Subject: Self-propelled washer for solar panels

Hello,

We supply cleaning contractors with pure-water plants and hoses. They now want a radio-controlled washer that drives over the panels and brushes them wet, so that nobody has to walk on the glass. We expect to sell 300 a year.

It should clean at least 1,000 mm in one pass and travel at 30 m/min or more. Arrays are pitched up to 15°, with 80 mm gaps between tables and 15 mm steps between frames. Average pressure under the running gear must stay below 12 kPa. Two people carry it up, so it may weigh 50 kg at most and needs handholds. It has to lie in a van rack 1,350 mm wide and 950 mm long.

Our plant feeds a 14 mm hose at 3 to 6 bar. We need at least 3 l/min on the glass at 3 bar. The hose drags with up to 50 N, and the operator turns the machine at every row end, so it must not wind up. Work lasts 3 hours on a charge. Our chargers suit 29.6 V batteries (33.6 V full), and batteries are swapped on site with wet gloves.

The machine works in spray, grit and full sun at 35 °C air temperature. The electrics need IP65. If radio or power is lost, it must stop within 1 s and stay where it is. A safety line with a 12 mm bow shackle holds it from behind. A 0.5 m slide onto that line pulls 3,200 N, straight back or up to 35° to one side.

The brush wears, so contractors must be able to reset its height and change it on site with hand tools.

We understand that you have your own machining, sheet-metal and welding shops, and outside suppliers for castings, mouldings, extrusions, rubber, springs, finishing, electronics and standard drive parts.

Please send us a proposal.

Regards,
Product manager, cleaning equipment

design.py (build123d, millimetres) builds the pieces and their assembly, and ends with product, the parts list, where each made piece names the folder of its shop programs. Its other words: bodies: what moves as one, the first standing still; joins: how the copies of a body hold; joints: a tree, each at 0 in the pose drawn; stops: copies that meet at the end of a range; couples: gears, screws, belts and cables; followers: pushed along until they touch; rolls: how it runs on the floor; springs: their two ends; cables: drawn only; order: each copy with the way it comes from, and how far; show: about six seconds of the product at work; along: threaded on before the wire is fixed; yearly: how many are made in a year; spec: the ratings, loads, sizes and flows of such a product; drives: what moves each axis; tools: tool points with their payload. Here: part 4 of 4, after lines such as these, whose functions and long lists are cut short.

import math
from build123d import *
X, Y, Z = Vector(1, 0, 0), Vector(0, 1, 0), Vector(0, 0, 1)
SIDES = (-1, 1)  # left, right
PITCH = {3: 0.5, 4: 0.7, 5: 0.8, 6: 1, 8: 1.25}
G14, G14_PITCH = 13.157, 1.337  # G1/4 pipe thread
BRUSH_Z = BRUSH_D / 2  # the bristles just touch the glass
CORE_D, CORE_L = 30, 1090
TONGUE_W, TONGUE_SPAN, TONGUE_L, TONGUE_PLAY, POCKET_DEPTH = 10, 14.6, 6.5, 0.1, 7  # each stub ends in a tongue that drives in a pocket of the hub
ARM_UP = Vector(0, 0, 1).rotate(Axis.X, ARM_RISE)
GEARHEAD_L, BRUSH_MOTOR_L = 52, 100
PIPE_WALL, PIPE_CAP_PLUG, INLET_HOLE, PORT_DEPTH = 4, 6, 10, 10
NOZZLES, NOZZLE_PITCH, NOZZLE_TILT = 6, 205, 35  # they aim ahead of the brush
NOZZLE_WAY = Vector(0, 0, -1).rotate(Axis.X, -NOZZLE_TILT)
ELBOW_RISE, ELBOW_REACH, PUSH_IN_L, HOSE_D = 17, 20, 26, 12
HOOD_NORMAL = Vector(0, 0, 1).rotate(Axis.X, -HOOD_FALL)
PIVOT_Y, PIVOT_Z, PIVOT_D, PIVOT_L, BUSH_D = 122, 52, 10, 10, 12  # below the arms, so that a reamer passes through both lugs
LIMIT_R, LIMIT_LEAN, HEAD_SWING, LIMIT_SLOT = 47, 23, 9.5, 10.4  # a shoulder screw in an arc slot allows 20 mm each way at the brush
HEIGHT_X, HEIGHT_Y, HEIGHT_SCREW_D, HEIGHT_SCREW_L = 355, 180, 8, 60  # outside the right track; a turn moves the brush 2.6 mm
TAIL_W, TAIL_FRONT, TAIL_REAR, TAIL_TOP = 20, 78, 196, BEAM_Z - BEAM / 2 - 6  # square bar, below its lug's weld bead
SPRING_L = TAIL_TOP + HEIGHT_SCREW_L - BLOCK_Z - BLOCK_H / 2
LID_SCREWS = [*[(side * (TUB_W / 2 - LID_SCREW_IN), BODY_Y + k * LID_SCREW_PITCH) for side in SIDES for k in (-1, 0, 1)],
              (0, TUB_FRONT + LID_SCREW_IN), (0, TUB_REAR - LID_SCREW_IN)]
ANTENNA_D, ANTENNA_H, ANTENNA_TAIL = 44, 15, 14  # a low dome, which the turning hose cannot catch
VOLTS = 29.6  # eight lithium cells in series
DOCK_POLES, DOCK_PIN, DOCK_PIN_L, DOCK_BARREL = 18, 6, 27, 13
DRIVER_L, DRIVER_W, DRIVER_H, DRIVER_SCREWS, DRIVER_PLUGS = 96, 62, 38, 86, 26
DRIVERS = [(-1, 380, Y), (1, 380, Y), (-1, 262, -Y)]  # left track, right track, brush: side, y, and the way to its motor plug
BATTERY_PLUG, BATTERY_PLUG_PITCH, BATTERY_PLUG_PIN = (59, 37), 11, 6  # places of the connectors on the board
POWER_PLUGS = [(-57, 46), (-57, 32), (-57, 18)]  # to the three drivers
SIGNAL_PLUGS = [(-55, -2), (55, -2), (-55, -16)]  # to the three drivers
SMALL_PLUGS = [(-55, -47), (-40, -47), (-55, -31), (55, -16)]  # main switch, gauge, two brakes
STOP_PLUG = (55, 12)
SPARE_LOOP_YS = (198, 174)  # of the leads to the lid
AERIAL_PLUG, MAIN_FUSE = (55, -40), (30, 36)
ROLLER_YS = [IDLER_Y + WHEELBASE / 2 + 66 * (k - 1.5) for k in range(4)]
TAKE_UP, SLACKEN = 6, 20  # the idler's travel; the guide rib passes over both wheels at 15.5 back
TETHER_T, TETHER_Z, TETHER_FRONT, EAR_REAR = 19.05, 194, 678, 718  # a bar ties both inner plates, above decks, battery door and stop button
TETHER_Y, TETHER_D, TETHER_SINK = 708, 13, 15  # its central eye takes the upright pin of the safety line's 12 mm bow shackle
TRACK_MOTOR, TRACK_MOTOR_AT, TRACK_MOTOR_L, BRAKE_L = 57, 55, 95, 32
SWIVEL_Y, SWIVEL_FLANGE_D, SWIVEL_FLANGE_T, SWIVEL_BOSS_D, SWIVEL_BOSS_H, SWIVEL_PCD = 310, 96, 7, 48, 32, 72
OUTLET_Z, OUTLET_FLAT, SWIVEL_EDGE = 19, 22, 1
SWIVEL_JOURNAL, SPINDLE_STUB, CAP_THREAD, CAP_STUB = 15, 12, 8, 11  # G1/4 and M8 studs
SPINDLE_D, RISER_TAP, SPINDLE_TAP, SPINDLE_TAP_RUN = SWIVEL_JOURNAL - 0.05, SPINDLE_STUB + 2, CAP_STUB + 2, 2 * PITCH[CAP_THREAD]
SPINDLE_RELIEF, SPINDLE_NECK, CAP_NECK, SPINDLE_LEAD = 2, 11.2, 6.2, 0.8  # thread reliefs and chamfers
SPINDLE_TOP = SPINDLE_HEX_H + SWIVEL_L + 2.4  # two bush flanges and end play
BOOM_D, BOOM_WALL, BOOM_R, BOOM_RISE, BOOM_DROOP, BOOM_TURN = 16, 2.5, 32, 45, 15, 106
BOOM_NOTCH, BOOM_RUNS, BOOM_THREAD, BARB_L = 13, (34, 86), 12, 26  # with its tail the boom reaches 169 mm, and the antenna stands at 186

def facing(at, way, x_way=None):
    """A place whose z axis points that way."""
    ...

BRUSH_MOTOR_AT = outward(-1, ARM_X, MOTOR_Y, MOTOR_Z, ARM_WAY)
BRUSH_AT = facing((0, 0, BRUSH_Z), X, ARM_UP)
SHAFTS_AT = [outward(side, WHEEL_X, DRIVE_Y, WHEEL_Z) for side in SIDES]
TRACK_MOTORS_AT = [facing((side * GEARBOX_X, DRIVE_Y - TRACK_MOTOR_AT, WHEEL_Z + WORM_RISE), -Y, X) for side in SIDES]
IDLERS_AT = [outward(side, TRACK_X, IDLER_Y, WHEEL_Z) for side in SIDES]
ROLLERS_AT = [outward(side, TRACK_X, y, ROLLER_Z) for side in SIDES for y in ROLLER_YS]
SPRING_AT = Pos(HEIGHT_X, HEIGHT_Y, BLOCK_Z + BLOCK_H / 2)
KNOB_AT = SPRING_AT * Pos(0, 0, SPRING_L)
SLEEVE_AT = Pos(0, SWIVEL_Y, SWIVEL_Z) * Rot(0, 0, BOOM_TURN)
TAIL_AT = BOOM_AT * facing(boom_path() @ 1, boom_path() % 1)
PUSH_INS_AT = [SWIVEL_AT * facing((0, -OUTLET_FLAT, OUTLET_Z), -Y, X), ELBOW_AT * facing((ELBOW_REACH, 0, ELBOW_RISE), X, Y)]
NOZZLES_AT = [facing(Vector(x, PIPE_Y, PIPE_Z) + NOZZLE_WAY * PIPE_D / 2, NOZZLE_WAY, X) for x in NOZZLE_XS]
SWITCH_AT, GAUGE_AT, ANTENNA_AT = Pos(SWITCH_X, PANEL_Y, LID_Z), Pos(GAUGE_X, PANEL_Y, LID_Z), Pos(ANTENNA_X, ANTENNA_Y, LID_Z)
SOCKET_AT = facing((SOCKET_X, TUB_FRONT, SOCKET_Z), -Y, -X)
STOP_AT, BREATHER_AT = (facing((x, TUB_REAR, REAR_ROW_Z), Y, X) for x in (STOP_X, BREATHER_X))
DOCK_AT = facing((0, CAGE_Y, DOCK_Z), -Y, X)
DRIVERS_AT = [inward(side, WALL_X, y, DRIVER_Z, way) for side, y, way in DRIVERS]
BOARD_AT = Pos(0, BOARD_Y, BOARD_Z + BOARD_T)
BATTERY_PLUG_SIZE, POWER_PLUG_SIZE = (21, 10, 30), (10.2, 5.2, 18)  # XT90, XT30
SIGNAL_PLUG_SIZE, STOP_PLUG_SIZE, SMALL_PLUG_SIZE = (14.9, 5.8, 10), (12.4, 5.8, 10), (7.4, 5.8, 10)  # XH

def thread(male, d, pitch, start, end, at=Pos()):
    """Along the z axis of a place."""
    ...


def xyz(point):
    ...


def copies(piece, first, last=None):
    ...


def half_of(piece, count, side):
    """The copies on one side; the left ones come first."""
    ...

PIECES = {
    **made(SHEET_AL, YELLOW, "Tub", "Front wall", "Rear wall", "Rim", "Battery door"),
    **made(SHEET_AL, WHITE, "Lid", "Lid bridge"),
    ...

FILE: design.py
PIECES["Swivel base"]["threads"] = [thread(False, G14, G14_PITCH, SWIVEL_BOSS_H, SWIVEL_BOSS_H - RISER_TAP),
                                    thread(False, G14, G14_PITCH, 0, -PORT_DEPTH, facing((0, -OUTLET_FLAT, OUTLET_Z), -Y))]
PIECES["Swivel spindle"]["threads"] = [thread(True, G14, G14_PITCH, -SPINDLE_RELIEF, -SPINDLE_STUB),
                                       thread(False, CAP_THREAD, PITCH[CAP_THREAD], SPINDLE_TOP, SPINDLE_TOP - SPINDLE_TAP)]
PIECES["Swivel cap"]["threads"] = [thread(True, CAP_THREAD, PITCH[CAP_THREAD], -SPINDLE_RELIEF, -CAP_STUB)]

NAMED_SIDES = {-1: "left", 1: "right"}
ROLLERS = {f"{NAMED_SIDES[side]} roller {k}": at for (side, k), at in zip([(side, k + 1) for side in SIDES for k in range(len(ROLLER_YS))], ROLLERS_AT)}

BODIES = {
    "frame": [],
    "head": ["Hood-1", *copies("Hood rib", 1, 4), "Cross beam-1", "Drive arm-1", "Idle arm-1", *copies("Head lug", 1, 2), "Head tail-1", *copies("Pivot bush", 1, 2),
             "Spray pipe-1", *copies("Pipe cap", 1, 2), *copies("Flush plug", 1, 2), "Inlet boss-1", "Inlet elbow-1", "Push-in fitting-2", "Push-in collar-2",
             *copies("Nozzle", 1, NOZZLES), "Guard band-1", "Guard face-1", *copies("Guard screw", 1, 4), "Brush gearmotor-1", *copies("Motor washer", 1, 4),
             *copies("Motor screw", 1, 4), "Chain-1", *copies("Bearing housing", 1, 2), *copies("Housing screw", 1, 8),
             *copies("Bearing outer ring", 1, 2), *copies("Bore circlip", 1, 2), "Handle-3", *copies("Handle foot", 5, 6), *copies("Handle screw", 5, 6),
             "Tail lug-1", *copies("Tail screw", 1, 2), "Stub keeper-1", *copies("Keeper screw", 1, 2)],
    "brush": ["Brush core-1", "Brush strip-1", "Bristles-1", *copies("Brush hub", 1, 2), "Brush collar-1", "Drive stub-1", "Idle stub-1", *copies("Brush screw", 1, 2),
              *copies("Bearing inner ring", 1, 2), "Sprocket-1", "Sprocket key-1", "Sprocket screw-1", "Drive draw screw-1", "Idle draw screw-1",
              *copies("Draw washer", 1, 2), "Stub O-ring-1"],
    "height screw": ["Star knob-1"],
    "brush motor": ["Brush motor shaft-1", "Motor sprocket-1", "Sprocket key-2", "Sprocket screw-2"],
    **{f"{NAMED_SIDES[side]} drive": [f"Gearbox output-{n}", f"Drive shaft-{n}", *half_of("Drive key", 4, side), f"Drive wheel-{n}", f"Wheel spacer-{n}",
                                      f"Bearing inner ring-{n + 2}", f"Shaft circlip-{n}", f"V-ring-{n}"] for n, side in enumerate(SIDES, 1)},
    **{f"{NAMED_SIDES[side]} idler": [f"Idler wheel-{n}", *half_of("Idler bearing outer ring", 4, side)] for n, side in enumerate(SIDES, 1)},
    **{name: [f"Road roller-{n}", *copies("Roller bearing outer ring", 2 * n - 1, 2 * n)] for n, name in enumerate(ROLLERS, 1)},
    "swivel": ["Swivel sleeve-1", *copies("Swivel bush", 1, 2), *copies("O-ring", 1, 2), "Hose boom-1", "Hose tail-1"],
    "stop button": ["Stop button head-1"],
}


def joined(how, piece, *others):
    return [[other, piece, how] for other in others]


JOINS = [
    # TIG; the tub and the spray pipe are welded tight, the hood in stitches, and the bridge in stitches that stop 30 mm short of its ends
    *joined("weld", "Tub-1", "Front wall-1", "Rear wall-1", "Rim-1"),
    *joined("weld", "Rim-1", "Front wall-1", "Rear wall-1"),
    *joined("weld", "Lid-1", "Lid bridge-1"),
    *joined("weld", "Hood-1", "Spray pipe-1", "Cross beam-1", *copies("Hood rib", 1, 4)),
    *joined("weld", "Cross beam-1", "Drive arm-1", "Idle arm-1", *copies("Head lug", 1, 2), "Tail lug-1", *copies("Hood rib", 1, 4)),
    *joined("weld", "Spray pipe-1", "Inlet boss-1", *copies("Pipe cap", 1, 2)),
    *joined("weld", "Guard band-1", "Guard face-1"),
    *joined("weld", "Swivel sleeve-1", "Hose boom-1"),
    # Clinch nuts, studs and standoffs: the sheet flows into their undercut, which is not drawn
    *joined("press", "Tub-1", *copies("Shelf standoff", 1, 6), *copies("Driver stud", 1, 6)),
    *joined("press", "Rim-1", *copies("Rim standoff", 1, len(LID_SCREWS))),
    *joined("press", "Rear wall-1", *copies("Door standoff", 1, 2)),
    *joined("press", "Lid bridge-1", *copies("Swivel nut", 1, 6)),
    *joined("press", "Shelf-1", *copies("Board standoff", 1, 4)),
    *joined("press", "Battery cage-1", *copies("Dock nut", 1, 2)),
    # Bushes and lip seals are sold oversize for an H7 seat, and are drawn as fitted
    *joined("press", "Swivel sleeve-1", *copies("Swivel bush", 1, 2)),
    *[[f"Pivot bush-{n}", f"Head lug-{n}", "press"] for n in (1, 2)],
    *[[f"Lip seal-{n}", f"Seal flange-{n}", "press"] for n in (1, 2)],
    *[[f"V-ring-{n}", f"Drive shaft-{n}", "press"] for n in (1, 2)],
    *[[f"Idler bearing outer ring-{n}", f"Idler wheel-{(n + 1) // 2}", "press"] for n in range(1, 5)],
    *[[f"Dowel-{n}", f"Cross bar-{(n + 1) // 2}", "press"] for n in range(1, 13)],
    *[[f"Roller bearing outer ring-{n}", f"Road roller-{(n + 1) // 2}", "press"] for n in range(1, 17)],
    *[[f"Bore circlip-{n}", f"Bearing housing-{n}", "snap"] for n in range(1, 5)],  # sprung into their grooves
    ["Brush strip-1", "Brush core-1", "crimp"],
    *joined("glue", "Brush core-1", *copies("Brush hub", 1, 2)),  # anaerobic retaining compound
    ["Lid gasket-1", "Rim-1", "glue"],
    *joined("glue", "Tub-1", *copies("Gap pad", 1, 2)),  # by their own adhesive
    *joined("glue", "Battery door-1", "Door gasket-1", "Door pad-1"),
    *joined("solder", "Control board-1", "Battery connector-1", *copies("Power connector", 1, 3), *copies("Signal connector", 1, 3),
            *copies("Two-pin connector", 1, 4), "Stop connector-1", "Aerial connector-1"),
]


def hinge(name, on, at, axis=X, **more):
    return {"name": name, "type": "hinge", "on": on, "moves": name, "at": xyz(at), "axis": xyz(axis), **more}


def height_turn(lift):
    """Degrees of the height screw that lift the head by so many degrees."""
    rise, lift = TAIL_TOP + HEIGHT_SCREW_D / 2 - PIVOT_Z, math.radians(lift)
    travel = rise - (rise - (HEIGHT_Y - PIVOT_Y) * math.sin(lift)) / math.cos(lift)
    return int(360 * travel / PITCH[HEIGHT_SCREW_D])


HEIGHT_OFF = 360 * (HEIGHT_SCREW_L - SPRING_L) / PITCH[HEIGHT_SCREW_D]  # degrees until the height screw leaves its block
JOINTS = [
    hinge("head", "frame", (0, PIVOT_Y, PIVOT_Z), -X, range=[-HEAD_SWING, HEAD_SWING]),
    {**hinge("height screw", "frame", KNOB_AT, -Z, range=[-HEIGHT_OFF, height_turn(HEAD_SWING)], holds_by=["Height spring-1", "Star knob-1"]),
     "type": "screw", "pitch": PITCH[HEIGHT_SCREW_D], "comes_out": True},
    hinge("brush", "head", BRUSH_AT),
    hinge("brush motor", "head", BRUSH_MOTOR_AT),
    *[hinge(f"{NAMED_SIDES[side]} drive", "frame", at) for side, at in zip(SIDES, SHAFTS_AT)],
    *[hinge(f"{NAMED_SIDES[side]} idler", "frame", at) for side, at in zip(SIDES, IDLERS_AT)],
    *[hinge(name, "frame", at) for name, at in ROLLERS.items()],
    hinge("swivel", "frame", SLEEVE_AT, Z, holds_by="load"),
    {**hinge("stop button", "frame", STOP_AT, -Y, range=[0, 5], holds_by=["Stop button-1", "Stop button head-1"]), "type": "slide"},
]


def cable(d, finish, *corners, bend=3.3, on_head=0):
    """Straight runs between the corners, with bends of so many diameters; the last points may ride on the head."""
    corners = [Vector(p) for p in corners]
    ways = [(b - a).normalized() for a, b in zip(corners, corners[1:])]
    points = [(corners[0], ways[0])]
    for corner, before, after in zip(corners[1:], ways, ways[1:]):
        reach = bend * d * math.tan(math.radians(before.get_angle(after)) / 2)
        points += [(corner - before * reach, before), (corner + after * reach, after)]
    points.append((corners[-1], ways[-1]))
    return {"d": d, "finish": finish, "through": [["head" if k >= len(points) - on_head else "frame", xyz(p), xyz(way)] for k, (p, way) in enumerate(points)]}


def looped(d, finish, start, height, end, via=()):
    """Up from one plug, across at that height by way of those (x, y), and straight into the other."""
    return cable(d, finish, start, *[(x, y, height) for x, y in [(start.X, start.Y), *via, (end.X, end.Y)]], end)


def lid_lead(d, finish, start, height, end, turn_x):
    """With a spare loop in the front of the tub, so that the lid can be lifted and unplugged."""
    near, far = SPARE_LOOP_YS
    return looped(d, finish, start, height, end, [(start.X, near), (turn_x, near), (turn_x, far), (end.X, far)])


def on(at, x=0, y=0, z=0):
    return (at * Pos(x, y, z)).position


def driver_plug(k, which, ahead=0):
    return on(DRIVERS_AT[k], which * DRIVER_PLUGS, 0, DRIVER_H + ahead)


def driver_lead(d, finish, start, height, k, which):
    """Up from the board to that height, and across into a driver on the wall."""
    return cable(d, finish, start, (start.X, start.Y, height), driver_plug(k, which, 30), driver_plug(k, which))


def motor_lead(k):
    bend, gland = driver_plug(k, 1, 30), on(TRACK_MOTORS_AT[k], 0, TRACK_MOTOR / 2 + 10, TRACK_MOTOR_L - 14)
    return cable(7, "black rubber", driver_plug(k, 1), bend, *[(p.X, p.Y, 178) for p in (bend, gland)], gland)


def small_plug_top(k):
    return on(BOARD_AT, *SMALL_PLUGS[k], SMALL_PLUG_SIZE[2])

def battery_lead(pole, finish):
    barrel, plug = on(DOCK_AT, pole * DOCK_POLES / 2, 0, DOCK_BARREL), on(BOARD_AT, BATTERY_PLUG[0] + pole * BATTERY_PLUG_PITCH / 2, BATTERY_PLUG[1], BATTERY_PLUG_SIZE[2])
    return cable(5, finish, barrel, barrel - Y * 25, (plug.X, plug.Y, barrel.Z), plug)


def brake_lead(k):
    """Out to the side first, clear of the motor's cable."""
    brake = on(TRACK_MOTORS_AT[k], 0, TRACK_MOTOR / 2 + 6, TRACK_MOTOR_L + BRAKE_L / 2)
    return looped(3, "black rubber", small_plug_top(k + 2), 160, brake, [(brake.X, SWIVEL_Y)])


def stop_lead():
    plug, contacts = on(BOARD_AT, *STOP_PLUG, STOP_PLUG_SIZE[2]), on(STOP_AT, -5, 14, -47)
    return cable(4.5, "grey rubber", plug, (plug.X, plug.Y, contacts.Z), (plug.X, contacts.Y - 130, contacts.Z), contacts - Y * 30, contacts)


def brush_leads():
    driver, socket = driver_plug(2, 1), on(SOCKET_AT, z=-18)
    plug, motor = on(SOCKET_AT, 32, 0, 21), on(BRUSH_MOTOR_AT, z=-GEARHEAD_L - BRUSH_MOTOR_L - 16)
    return [cable(7, "black rubber", driver, (socket.X, driver.Y, driver.Z), socket + Y * 38, socket),
            cable(7, "black rubber", plug, plug - X * 170, motor + X * 30, motor, on_head=3)]


def water_hose():
    start, end = (on(at, z=PUSH_IN_L) for at in PUSH_INS_AT)
    return cable(HOSE_D, "#1438c8 plastic", start, start - Y * 32, (101, 140, 209), end + Y * 32, end, bend=5.5, on_head=3)


def put(what, *moves):
    """Each move leads from its place outward."""
    what = [what] if isinstance(what, str) else what
    if len(moves) > 1:
        return {"put": what, "path": [xyz(move) for move in moves]}
    return {"put": what, "from": xyz(moves[0].normalized()), "travel": round(moves[0].length, 1)} if moves else {"put": what}


def built(name, steps, *moves):
    """A group that is put together on the bench and then goes in as one."""
    return [{"group": name, "steps": steps}, put("@" + name, *moves)]


def bearing(piece, n):
    return [f"{piece} inner ring-{n}", f"{piece} outer ring-{n}"]


def handle_steps(n, up):
    return [put(copies("Handle foot", 2 * n - 1, 2 * n), up * 40), put(f"Handle-{n}", up * 50), put(copies("Handle screw", 2 * n - 1, 2 * n), up * -45)]


def housing_steps(n, out):
    """The housing goes into its plate from the inner side, and its bearing from the outer."""
    return [put(f"Bearing housing-{n}", out * -30), put(copies("Housing screw", 4 * n - 3, 4 * n), out * -30), put(bearing("Bearing", n), out * 30),
            put(f"Bore circlip-{n}", out * 15)]


def cap_steps(n, out):
    return [put(f"Bearing cap-{n}", out * 15), put(copies("Bearing cap screw", 2 * n - 1, 2 * n), out * 20)]


OUT_OF_TUB = Z * 220


def bar_steps(k, out):
    return built(f"bar {k}", [put(f"Cross bar-{k}"), put(f"Dowel-{2 * k - 1}", out * -10), put(f"Dowel-{2 * k}", out * 10)], out * 20)


def track_steps(n, side):
    out, name = X * side, NAMED_SIDES[side]
    rollers, deck = range(4 * n - 3, 4 * n + 1), f"{name.capitalize()} deck-1"
    idler = [f"Idler wheel-{n}", f"Idler axle-{n}", *bearing("Idler bearing", 2 * n - 1), *bearing("Idler bearing", 2 * n),
             *copies("Shaft circlip", 2 * n + 1, 2 * n + 2), *half_of("Tension nut", 4, side)]
    height_block = [put("Height block-1", out * 10), put(copies("Block screw", 1, 2), out * -25)] if side > 0 else []
    return [
        put(f"Gap pad-{n}", out * -40, OUT_OF_TUB),
        put([f"{piece}-{n}" for piece in ("Worm gearbox", "Gearbox output", "Track motor", "Track brake")], out * -8, Z * 10, out * -25, Y * -25, OUT_OF_TUB),
        *built(f"{name} shaft", [put(f"Drive shaft-{n}"), put(half_of("Drive key", 4, side), Y * 15)], out * 210),
        *built(f"{name} seal", [put(f"Seal flange-{n}"), put(f"Lip seal-{n}", out * -15), put(f"Flange O-ring-{n}", out * -10)], out * 160),
        put(copies("Bonded seal", 4 * n + 11, 4 * n + 14), out * 160),
        put(half_of("Gearbox screw", 8, side), out * 160),
        put(f"V-ring-{n}", out * 160),
        *built(f"{name} frame", [put(f"Inner plate-{n}"), put(f"Ear plate-{n}", out * 10), put(half_of("Ear screw", 6, side), out * 25),
                                 put(half_of("Roller axle", 8, side), out * 20),
                                 *[step for k in range(3 * n - 2, 3 * n + 1) for step in bar_steps(k, out)]], out * 160),
        put(copies("Bonded seal", 3 * n - 2, 3 * n) + copies("Bonded seal", 4 * n + 3, 4 * n + 6), out * -80, OUT_OF_TUB),
        put(half_of("Frame screw", 6, side) + half_of("Axle screw", 8, side), out * -80, OUT_OF_TUB),
        put(f"Drive wheel-{n}", out * 120),
        put(f"Wheel spacer-{n}", out * 45),
        *[step for k in rollers for step in built(f"roller {k}", [
            put(f"Road roller-{k}"), put(bearing("Roller bearing", 2 * k - 1), out * -15), put(f"Roller spacer-{k}", out * 80),
            put(bearing("Roller bearing", 2 * k), out * 15)], out * 120)],
        put(half_of("Roller sleeve", 8, side), out * 40),
        *built(f"{name} idler", [
            put(f"Idler wheel-{n}"),
            put(bearing("Idler bearing", 2 * n - 1), out * -15),
            put(bearing("Idler bearing", 2 * n), out * 15),
            put(f"Idler axle-{n}", out * 120),
            put(f"Shaft circlip-{2 * n + 1}", out * -40),
            put(f"Shaft circlip-{2 * n + 2}", out * 40),
            put(half_of("Tension nut", 4, side), Y * 70)], out * 150),
        {**put(f"Track-{n}", out * 120), "aside": {copy: xyz(Y * (SLACKEN - 2)) for copy in idler}},
        put(half_of("Tension bolt", 4, side), Y * -150),
        *built(f"{name} outer plate", [put(f"Outer plate-{n}"), *housing_steps(n + 2, out), *height_block], out * 30),
        put(half_of("Plate screw", 10, side), out * 25),
        put(f"Idler washer-{n}", out * 15),
        put(f"Idler screw-{n}", out * 20),
        put(f"Shaft circlip-{n}", out * 15),
        *cap_steps(n, out),
        *built(f"{name} deck", [put(deck), *handle_steps(n, Z)], out * 14, Z * 140),
        put(half_of("Skirt screw", 4, side), out * 30),
        put(half_of("Deck screw", 8, side), Z * 50),
    ]


def driver_steps(n, away):
    return [put(f"Motor driver-{n}", away * 30, OUT_OF_TUB), put(copies("Driver nut", 2 * n - 1, 2 * n), away * 45, OUT_OF_TUB)]


def both_sides(piece, travel):
    return [put(f"{piece}-{n}", X * side * travel) for n, side in enumerate(SIDES, 1)]


TUB_STEPS = [
    put("Tub-1"),
    put(copies("Shelf standoff", 1, 6), Z * -20),
    *[put(copies("Driver stud", 2 * n - 1, 2 * n), X * side * 15) for n, (side, _, _) in enumerate(DRIVERS, 1)],
    put("Front wall-1", Y * -10),
    *built("rear wall", [put("Rear wall-1"), put(copies("Door standoff", 1, 2), Y * -10)], Y * 10),
    *built("rim", [put("Rim-1"), put(copies("Rim standoff", 1, len(LID_SCREWS)), Z * -10)], Z * 10),
]
PANEL_STEPS = [
    put("Breather-1", Y * 20),
    put("Breather nut-1", Y * -45, OUT_OF_TUB),
    put(["Stop button-1", "Stop button head-1"], Y * 45),
    put("Stop button nut-1", Y * -45, OUT_OF_TUB),
    put("Stop button contacts-1", Y * -45, OUT_OF_TUB),
    put("Head socket-1", Y * -25),
    put("Head socket nut-1", Y * 40, OUT_OF_TUB),
]
BOARD_STEPS = [
    put("Control board-1"),
    put(["Battery connector-1", *copies("Power connector", 1, 3), *copies("Signal connector", 1, 3), *copies("Two-pin connector", 1, 4), "Stop connector-1", "Aerial connector-1"], Z * 30),
]
SHELF_STEPS = [
    put("Shelf-1"),
    put(copies("Board standoff", 1, 4), Z * -15),
    *built("board", BOARD_STEPS, Z * 40),
    put(copies("Board screw", 1, 4), Z * 40),
]
CAGE_STEPS = [
    put("Battery cage-1"),
    put(copies("Dock nut", 1, 2), Y * 240),
    put(["Battery dock-1", *copies("Dock contact", 1, 2)], Y * -35),
    put(copies("Dock screw", 1, 2), Y * -25),
]
SWIVEL_STEPS = [
    put("Swivel sleeve-1"),
    put("Hose boom-1", X.rotate(Axis.Z, BOOM_TURN) * 20),
    put("O-ring-1", Z * -20),
    put("O-ring-2", Z * 50),
    put("Swivel bush-1", Z * -15),
    put("Swivel bush-2", Z * 35),
    put("Hose tail-1", Plane(TAIL_AT).z_dir * 20),
]
LID_STEPS = [
    put("Lid-1"),
    *built("bridge", [put("Lid bridge-1"), put(copies("Swivel nut", 1, 6), Z * -25)], Z * -30),
    put(["Main switch-1", "Battery gauge-1"], Z * 45),
    put("Antenna-1", Z * 25),
    put(["Main switch nut-1", "Battery gauge nut-1", "Antenna nut-1"], Z * -45),
    *built("base", [put("Swivel base-1"), put("Base O-ring-1", Z * -10)], Z * 100),
    put(copies("Bonded seal", 23, 28), Z * 100),
    put(copies("Swivel screw", 1, 6), Z * 100),
    put(["Push-in fitting-1", "Push-in collar-1"], Y * -15, Z * 100),
    put("Swivel spindle-1", Z * 80),
    *built("swivel", SWIVEL_STEPS, Z * 60),
    put("Swivel cap-1", Z * 30),
]
ROLLER_STEPS = [
    put("Brush core-1"),
    put(["Brush strip-1", "Bristles-1"], X * (CORE_L + 50)),
    *both_sides("Brush hub", 40),
    put(copies("Brush screw", 1, 2), ARM_UP * -90),
]
GUARD_STEPS = [put("Guard band-1"), put("Guard face-1", X * -10)]
HEAD_STEPS = [
    put("Cross beam-1"),
    put("Drive arm-1", X * -20),
    put("Idle arm-1", X * 20),
    put(copies("Head lug", 1, 2), Y * 110),
    put("Tail lug-1", Z * -50),
    put(copies("Hood rib", 1, 4), Z * 40),
    put("Hood-1", Z * 70),
    *built("pipe", [put("Spray pipe-1"), *both_sides("Pipe cap", 15), put("Inlet boss-1", Z * 15)], Y * -30),
    *both_sides("Flush plug", 15),
    put(copies("Nozzle", 1, NOZZLES), NOZZLE_WAY * 30),
    put("Inlet elbow-1", Z * 25),
    put(["Push-in fitting-2", "Push-in collar-2"], Y * 12, Z * 30),
    *handle_steps(3, HOOD_NORMAL),
    *both_sides("Pivot bush", -15),
    *housing_steps(1, -X),
    *housing_steps(2, X),
    put("Drive stub-1", X * -70),
    put("Brush collar-1", X * 30),
    put(["Brush gearmotor-1", "Brush motor shaft-1"], X * 45, Y * 80),
    put(copies("Motor washer", 1, 4), X * -40),
    put(copies("Motor screw", 1, 4), X * -50),
    put(copies("Sprocket key", 1, 2), ARM_UP * 10, X * -40),
    put(["Sprocket-1", "Motor sprocket-1"], X * -35),
    put(copies("Sprocket screw", 1, 2), ARM_UP * 140),
    {"put": ["Chain-1"], "in_place": "opened"},
    *built("guard", GUARD_STEPS, X * -45),
    put(copies("Guard screw", 1, 4), X * -50),
    # The roller goes in last, and is changed by these steps alone; the draw screws are tightened to 8 N m
    *built("roller", ROLLER_STEPS, X * POCKET_DEPTH, Z * -150),
    *built("idle stub", [put("Idle stub-1"), put("Stub O-ring-1", X * -35)], X * 60),
    *both_sides("Draw washer", 20),
    put("Idle draw screw-1", X * 70),
    put("Drive draw screw-1", X * -90),
    put("Stub keeper-1", X * 25),
    put(copies("Keeper screw", 1, 2), X * 35),
]
# Every screw and nut gets medium threadlocker, except those of lid and door, the star knob, the draw screws on their wedge-lock washers, and the lock nuts.
# Each lip seal's open side, the room between its lips and the V-ring's lip are packed with waterproof grease. Drivers and gearboxes lie in thermal paste.
# Nozzles, elbow and spindle are set in anaerobic pipe sealant, which seals and locks them where they point.
ORDER = [
    *TUB_STEPS,
    *[step for n, side in enumerate(SIDES, 1) for step in track_steps(n, side)],
    put("Tether bar-1", Z * 30),
    *[put(half_of("Tether screw", 4, side), X * side * 30) for side in SIDES],
    *PANEL_STEPS,
    *[step for n, (side, _, _) in enumerate(DRIVERS, 1) for step in driver_steps(n, X * -side)],
    *built("shelf", SHELF_STEPS, OUT_OF_TUB),
    *built("cage", CAGE_STEPS, OUT_OF_TUB),
    put(copies("Cage screw", 1, 4) + copies("Shelf screw", 1, 2), OUT_OF_TUB),
    put("Lid gasket-1", Z * 20),
    *built("lid", LID_STEPS, Z * 60),
    put(copies("Lid washer", 1, len(LID_SCREWS)), Z * 120),
    put(copies("Lid screw", 1, len(LID_SCREWS)), Z * 120),
    *built("head", HEAD_STEPS, Y * -100),
    *both_sides("Pivot screw", 35),
    *both_sides("Limit screw", 35),
    *[put(half_of("Pivot nut", 4, side), X * side * -20) for side in SIDES],
    put("Head tail-1", X * 40, Y * 150),
    put(copies("Tail screw", 1, 2), X * 40, Y * 150),
    put("Height spring-1", Z * 40),
    put("Star knob-1", Z * 70),
    put("Head plug-1", Y * -12, Z * 150),
    put("Battery-1", Y * 300),
    *built("door", [put("Battery door-1"), put(["Door gasket-1", "Door pad-1"], Y * -15)], Y * 30),
    put(copies("Door washer", 1, 2), Y * 30),
    put(copies("Thumb screw", 1, 2), Y * 30),
]

product = {
    "name": "Tracked solar panel washer",
    "yearly": 300,
    "pieces": PIECES,
    "bodies": BODIES,
    "joins": JOINS,
    "joints": JOINTS,
    "stops": [{"joint": "head", "at": end * HEAD_SWING, "between": ["Head lug-1", "Limit screw-1"]} for end in SIDES],
    "followers": [{"joint": "head", "between": ["Head tail-1", "Star knob-1"], "toward": -1}],
    "springs": [{"copy": "Height spring-1", "from": ["frame", xyz(SPRING_AT)], "to": ["height screw", xyz(KNOB_AT)]}],
    "couples": [
        {"follows": "brush motor", "drive": "brush", "between": ["Motor sprocket-1", "Sprocket-1"], "belt": "Chain-1"},
        *[{"follows": f"{NAMED_SIDES[side]} idler", "drive": f"{NAMED_SIDES[side]} drive", "between": [f"Idler wheel-{n}", f"Drive wheel-{n}"], "belt": f"Track-{n}"}
          for n, side in enumerate(SIDES, 1)],
        *[{"follows": name, "drive": f"{name.split()[0]} drive", "between": [f"Road roller-{n}", f"Drive wheel-{(n + 3) // 4}"], "belt": f"Track-{(n + 3) // 4}"}
          for n, name in enumerate(ROLLERS, 1)],
    ],
    "rolls": {"along": [0, -1, 0], "wheels": [["left drive", "Drive wheel-1"], ["right drive", "Drive wheel-2"]], "driven_by": "left drive"},
    "drives": [
        {"joint": "brush", "by": ["Brush gearmotor-1", "Brush motor shaft-1"], "rated": 1.8, "peak": 4.5, "speed": 3600},
        *[{"joint": f"{NAMED_SIDES[side]} drive", "by": [f"Worm gearbox-{n}", f"Gearbox output-{n}"], "rated": 9.3, "peak": 18, "speed": 600, "brake": True}
          for n, side in enumerate(SIDES, 1)],
    ],
    "tools": [{"on": "Brush core-1", "at": [0, 0, BRUSH_Z], "payload_kg": 0}],
    # Rails. Battery, 29.6 V (33.6 V full), 40 A at most: dock, two 6 mm2 leads, XT90, 40 A 58 V MAXI fuse F1 in 50 A clips on the control board.
    # Drive rail, 29.6 V, 18 A rated and 38 A for a few seconds: 60 A 80 V DC contactor K1, then a 15 A 58 V fuse, an XT30 and a 2 x 1.5 mm2 lead to each of three 15 A drivers.
    # Control rail, 29.6 V, 1 A, and 1 A more while it charges the drivers: fuse F2 and main switch; it feeds the gauge, the work rail and the 5 V converter.
    # Work rail, 29.6 V, behind the stop button and the processor's switch Q3: K1's coil (by Q1), both brakes (by Q2), and R11, which charges the drivers before K1 closes.
    # 5 V, 0.5 A: gate drivers U5 and U6, which give Q1, Q2 and Q4 their 5 V and raise the drivers' enable line at the processor's word.
    # 3.3 V, 0.15 A: processor, radio, and the thermistor R15, by which the drives are slowed when the air in the tub passes 55 C.
    # Pull-downs hold every switch, the enable line and all speed and direction lines off through a reset. If the drive rail is live before Q3 closes, K1 has welded, and enable stays low.
    # Pull-up R32 keeps the radio off the SPI lines through a reset, and so while the processor is programmed by J14.
    # Stop button, by a four-core lead: one contact opens the work rail; the other opens the enable line of all three drivers.
    # Track motors, 6.5 A rated and 12.5 A peak: drivers 1 and 2, each by one 7 mm cable with three phases and the Hall sensors.
    # Brush motor, 5 A rated and 12.5 A peak: driver 3, by the same cable through the head socket and plug.
    # Brakes, 24 V, 0.25 A each: switch Q2, pulsed to 24 V for 0.3 s to lift and to 12 V to hold, by a twin lead each.
    # Speed, direction, fault and enable lines: a five-core lead to each driver. Antenna: coaxial lead.
    # Washing draws 6 A on average (brush 3.2, each track 1.2, brakes and control 0.4), so 20 Ah last 3.3 hours. The tub's walls shed 36 W on the level and 81 W on a slope.
    "cables": [
        battery_lead(-1, "red rubber"),
        battery_lead(1, "black rubber"),
        *[driver_lead(5, "red rubber", on(BOARD_AT, *POWER_PLUGS[k], POWER_PLUG_SIZE[2]), height, k, -1) for k, height in enumerate((105, 115, 105))],
        *[driver_lead(4, "grey rubber", on(BOARD_AT, *SIGNAL_PLUGS[k], SIGNAL_PLUG_SIZE[2]), height, k, 0) for k, height in enumerate((145, 145, 110))],
        *[motor_lead(k) for k in range(len(SIDES))],
        *[brake_lead(k) for k in range(len(SIDES))],
        *brush_leads(),
        stop_lead(),
        lid_lead(3, "red rubber", small_plug_top(0), 138, on(SWITCH_AT, z=-36), 60),
        lid_lead(3, "red rubber", small_plug_top(1), 154, on(GAUGE_AT, z=-26), 90),
        lid_lead(2.8, "brown plastic", on(BOARD_AT, *AERIAL_PLUG, 20), 124, on(ANTENNA_AT, z=-ANTENNA_TAIL), -30),
        water_hose(),
    ],
    "order": ORDER,
    "show": [
        {"move": {"height screw": height_turn(5)}, "seconds": 0.9},
        {"move": {"height screw": 0, "brush": -540}, "seconds": 1},
        {"move": {"brush": -2520, "left drive": 450, "swivel": 45}, "seconds": 2, "steady": True},
        {"move": {"brush": -4320, "left drive": 810, "swivel": -170}, "seconds": 2.2, "steady": True},
    ],
    "spec": {
        "grams": 40000,
        "volts": VOLTS,
        "ip": 65,
        "run_hours": 3,
        "size": [1200, None, None],
        "loads": [
            {"on": "Handle-1", "newtons": 250, "way": [0, 0, 1]},
            # A fall of 0.5 m on the safety line: through the centre of mass, and 35 degrees to one side
            *[{"on": "Tether bar-1", "newtons": 3200, "way": [aside, 1, 0.27], "at": xyz((0, TETHER_Y + TETHER_D / 2, TETHER_Z))} for aside in (0.08, 0.7)],
            {"on": "Hose tail-1", "newtons": 50, "way": [0, 1, -0.5]},
            {"joint": "left drive", "newton_metres": 18},
            {"joint": "brush", "newton_metres": 4.5},
            {"in": "Spray pipe-1", "bar": 6},
        ],
        "flows": [
            {"of": "water", "bar": 6, "in": xyz(TAIL_AT * Pos(0, 0, BARB_L - 3)), "out": xyz(PUSH_INS_AT[0] * Pos(0, 0, 2)), "bore": 4},
            {"of": "water", "bar": 6, "in": xyz(PUSH_INS_AT[1] * Pos(0, 0, 2)), "out": xyz(NOZZLES_AT[0] * Pos(0, 0, 6)), "bore": 4},
        ],
    },
}
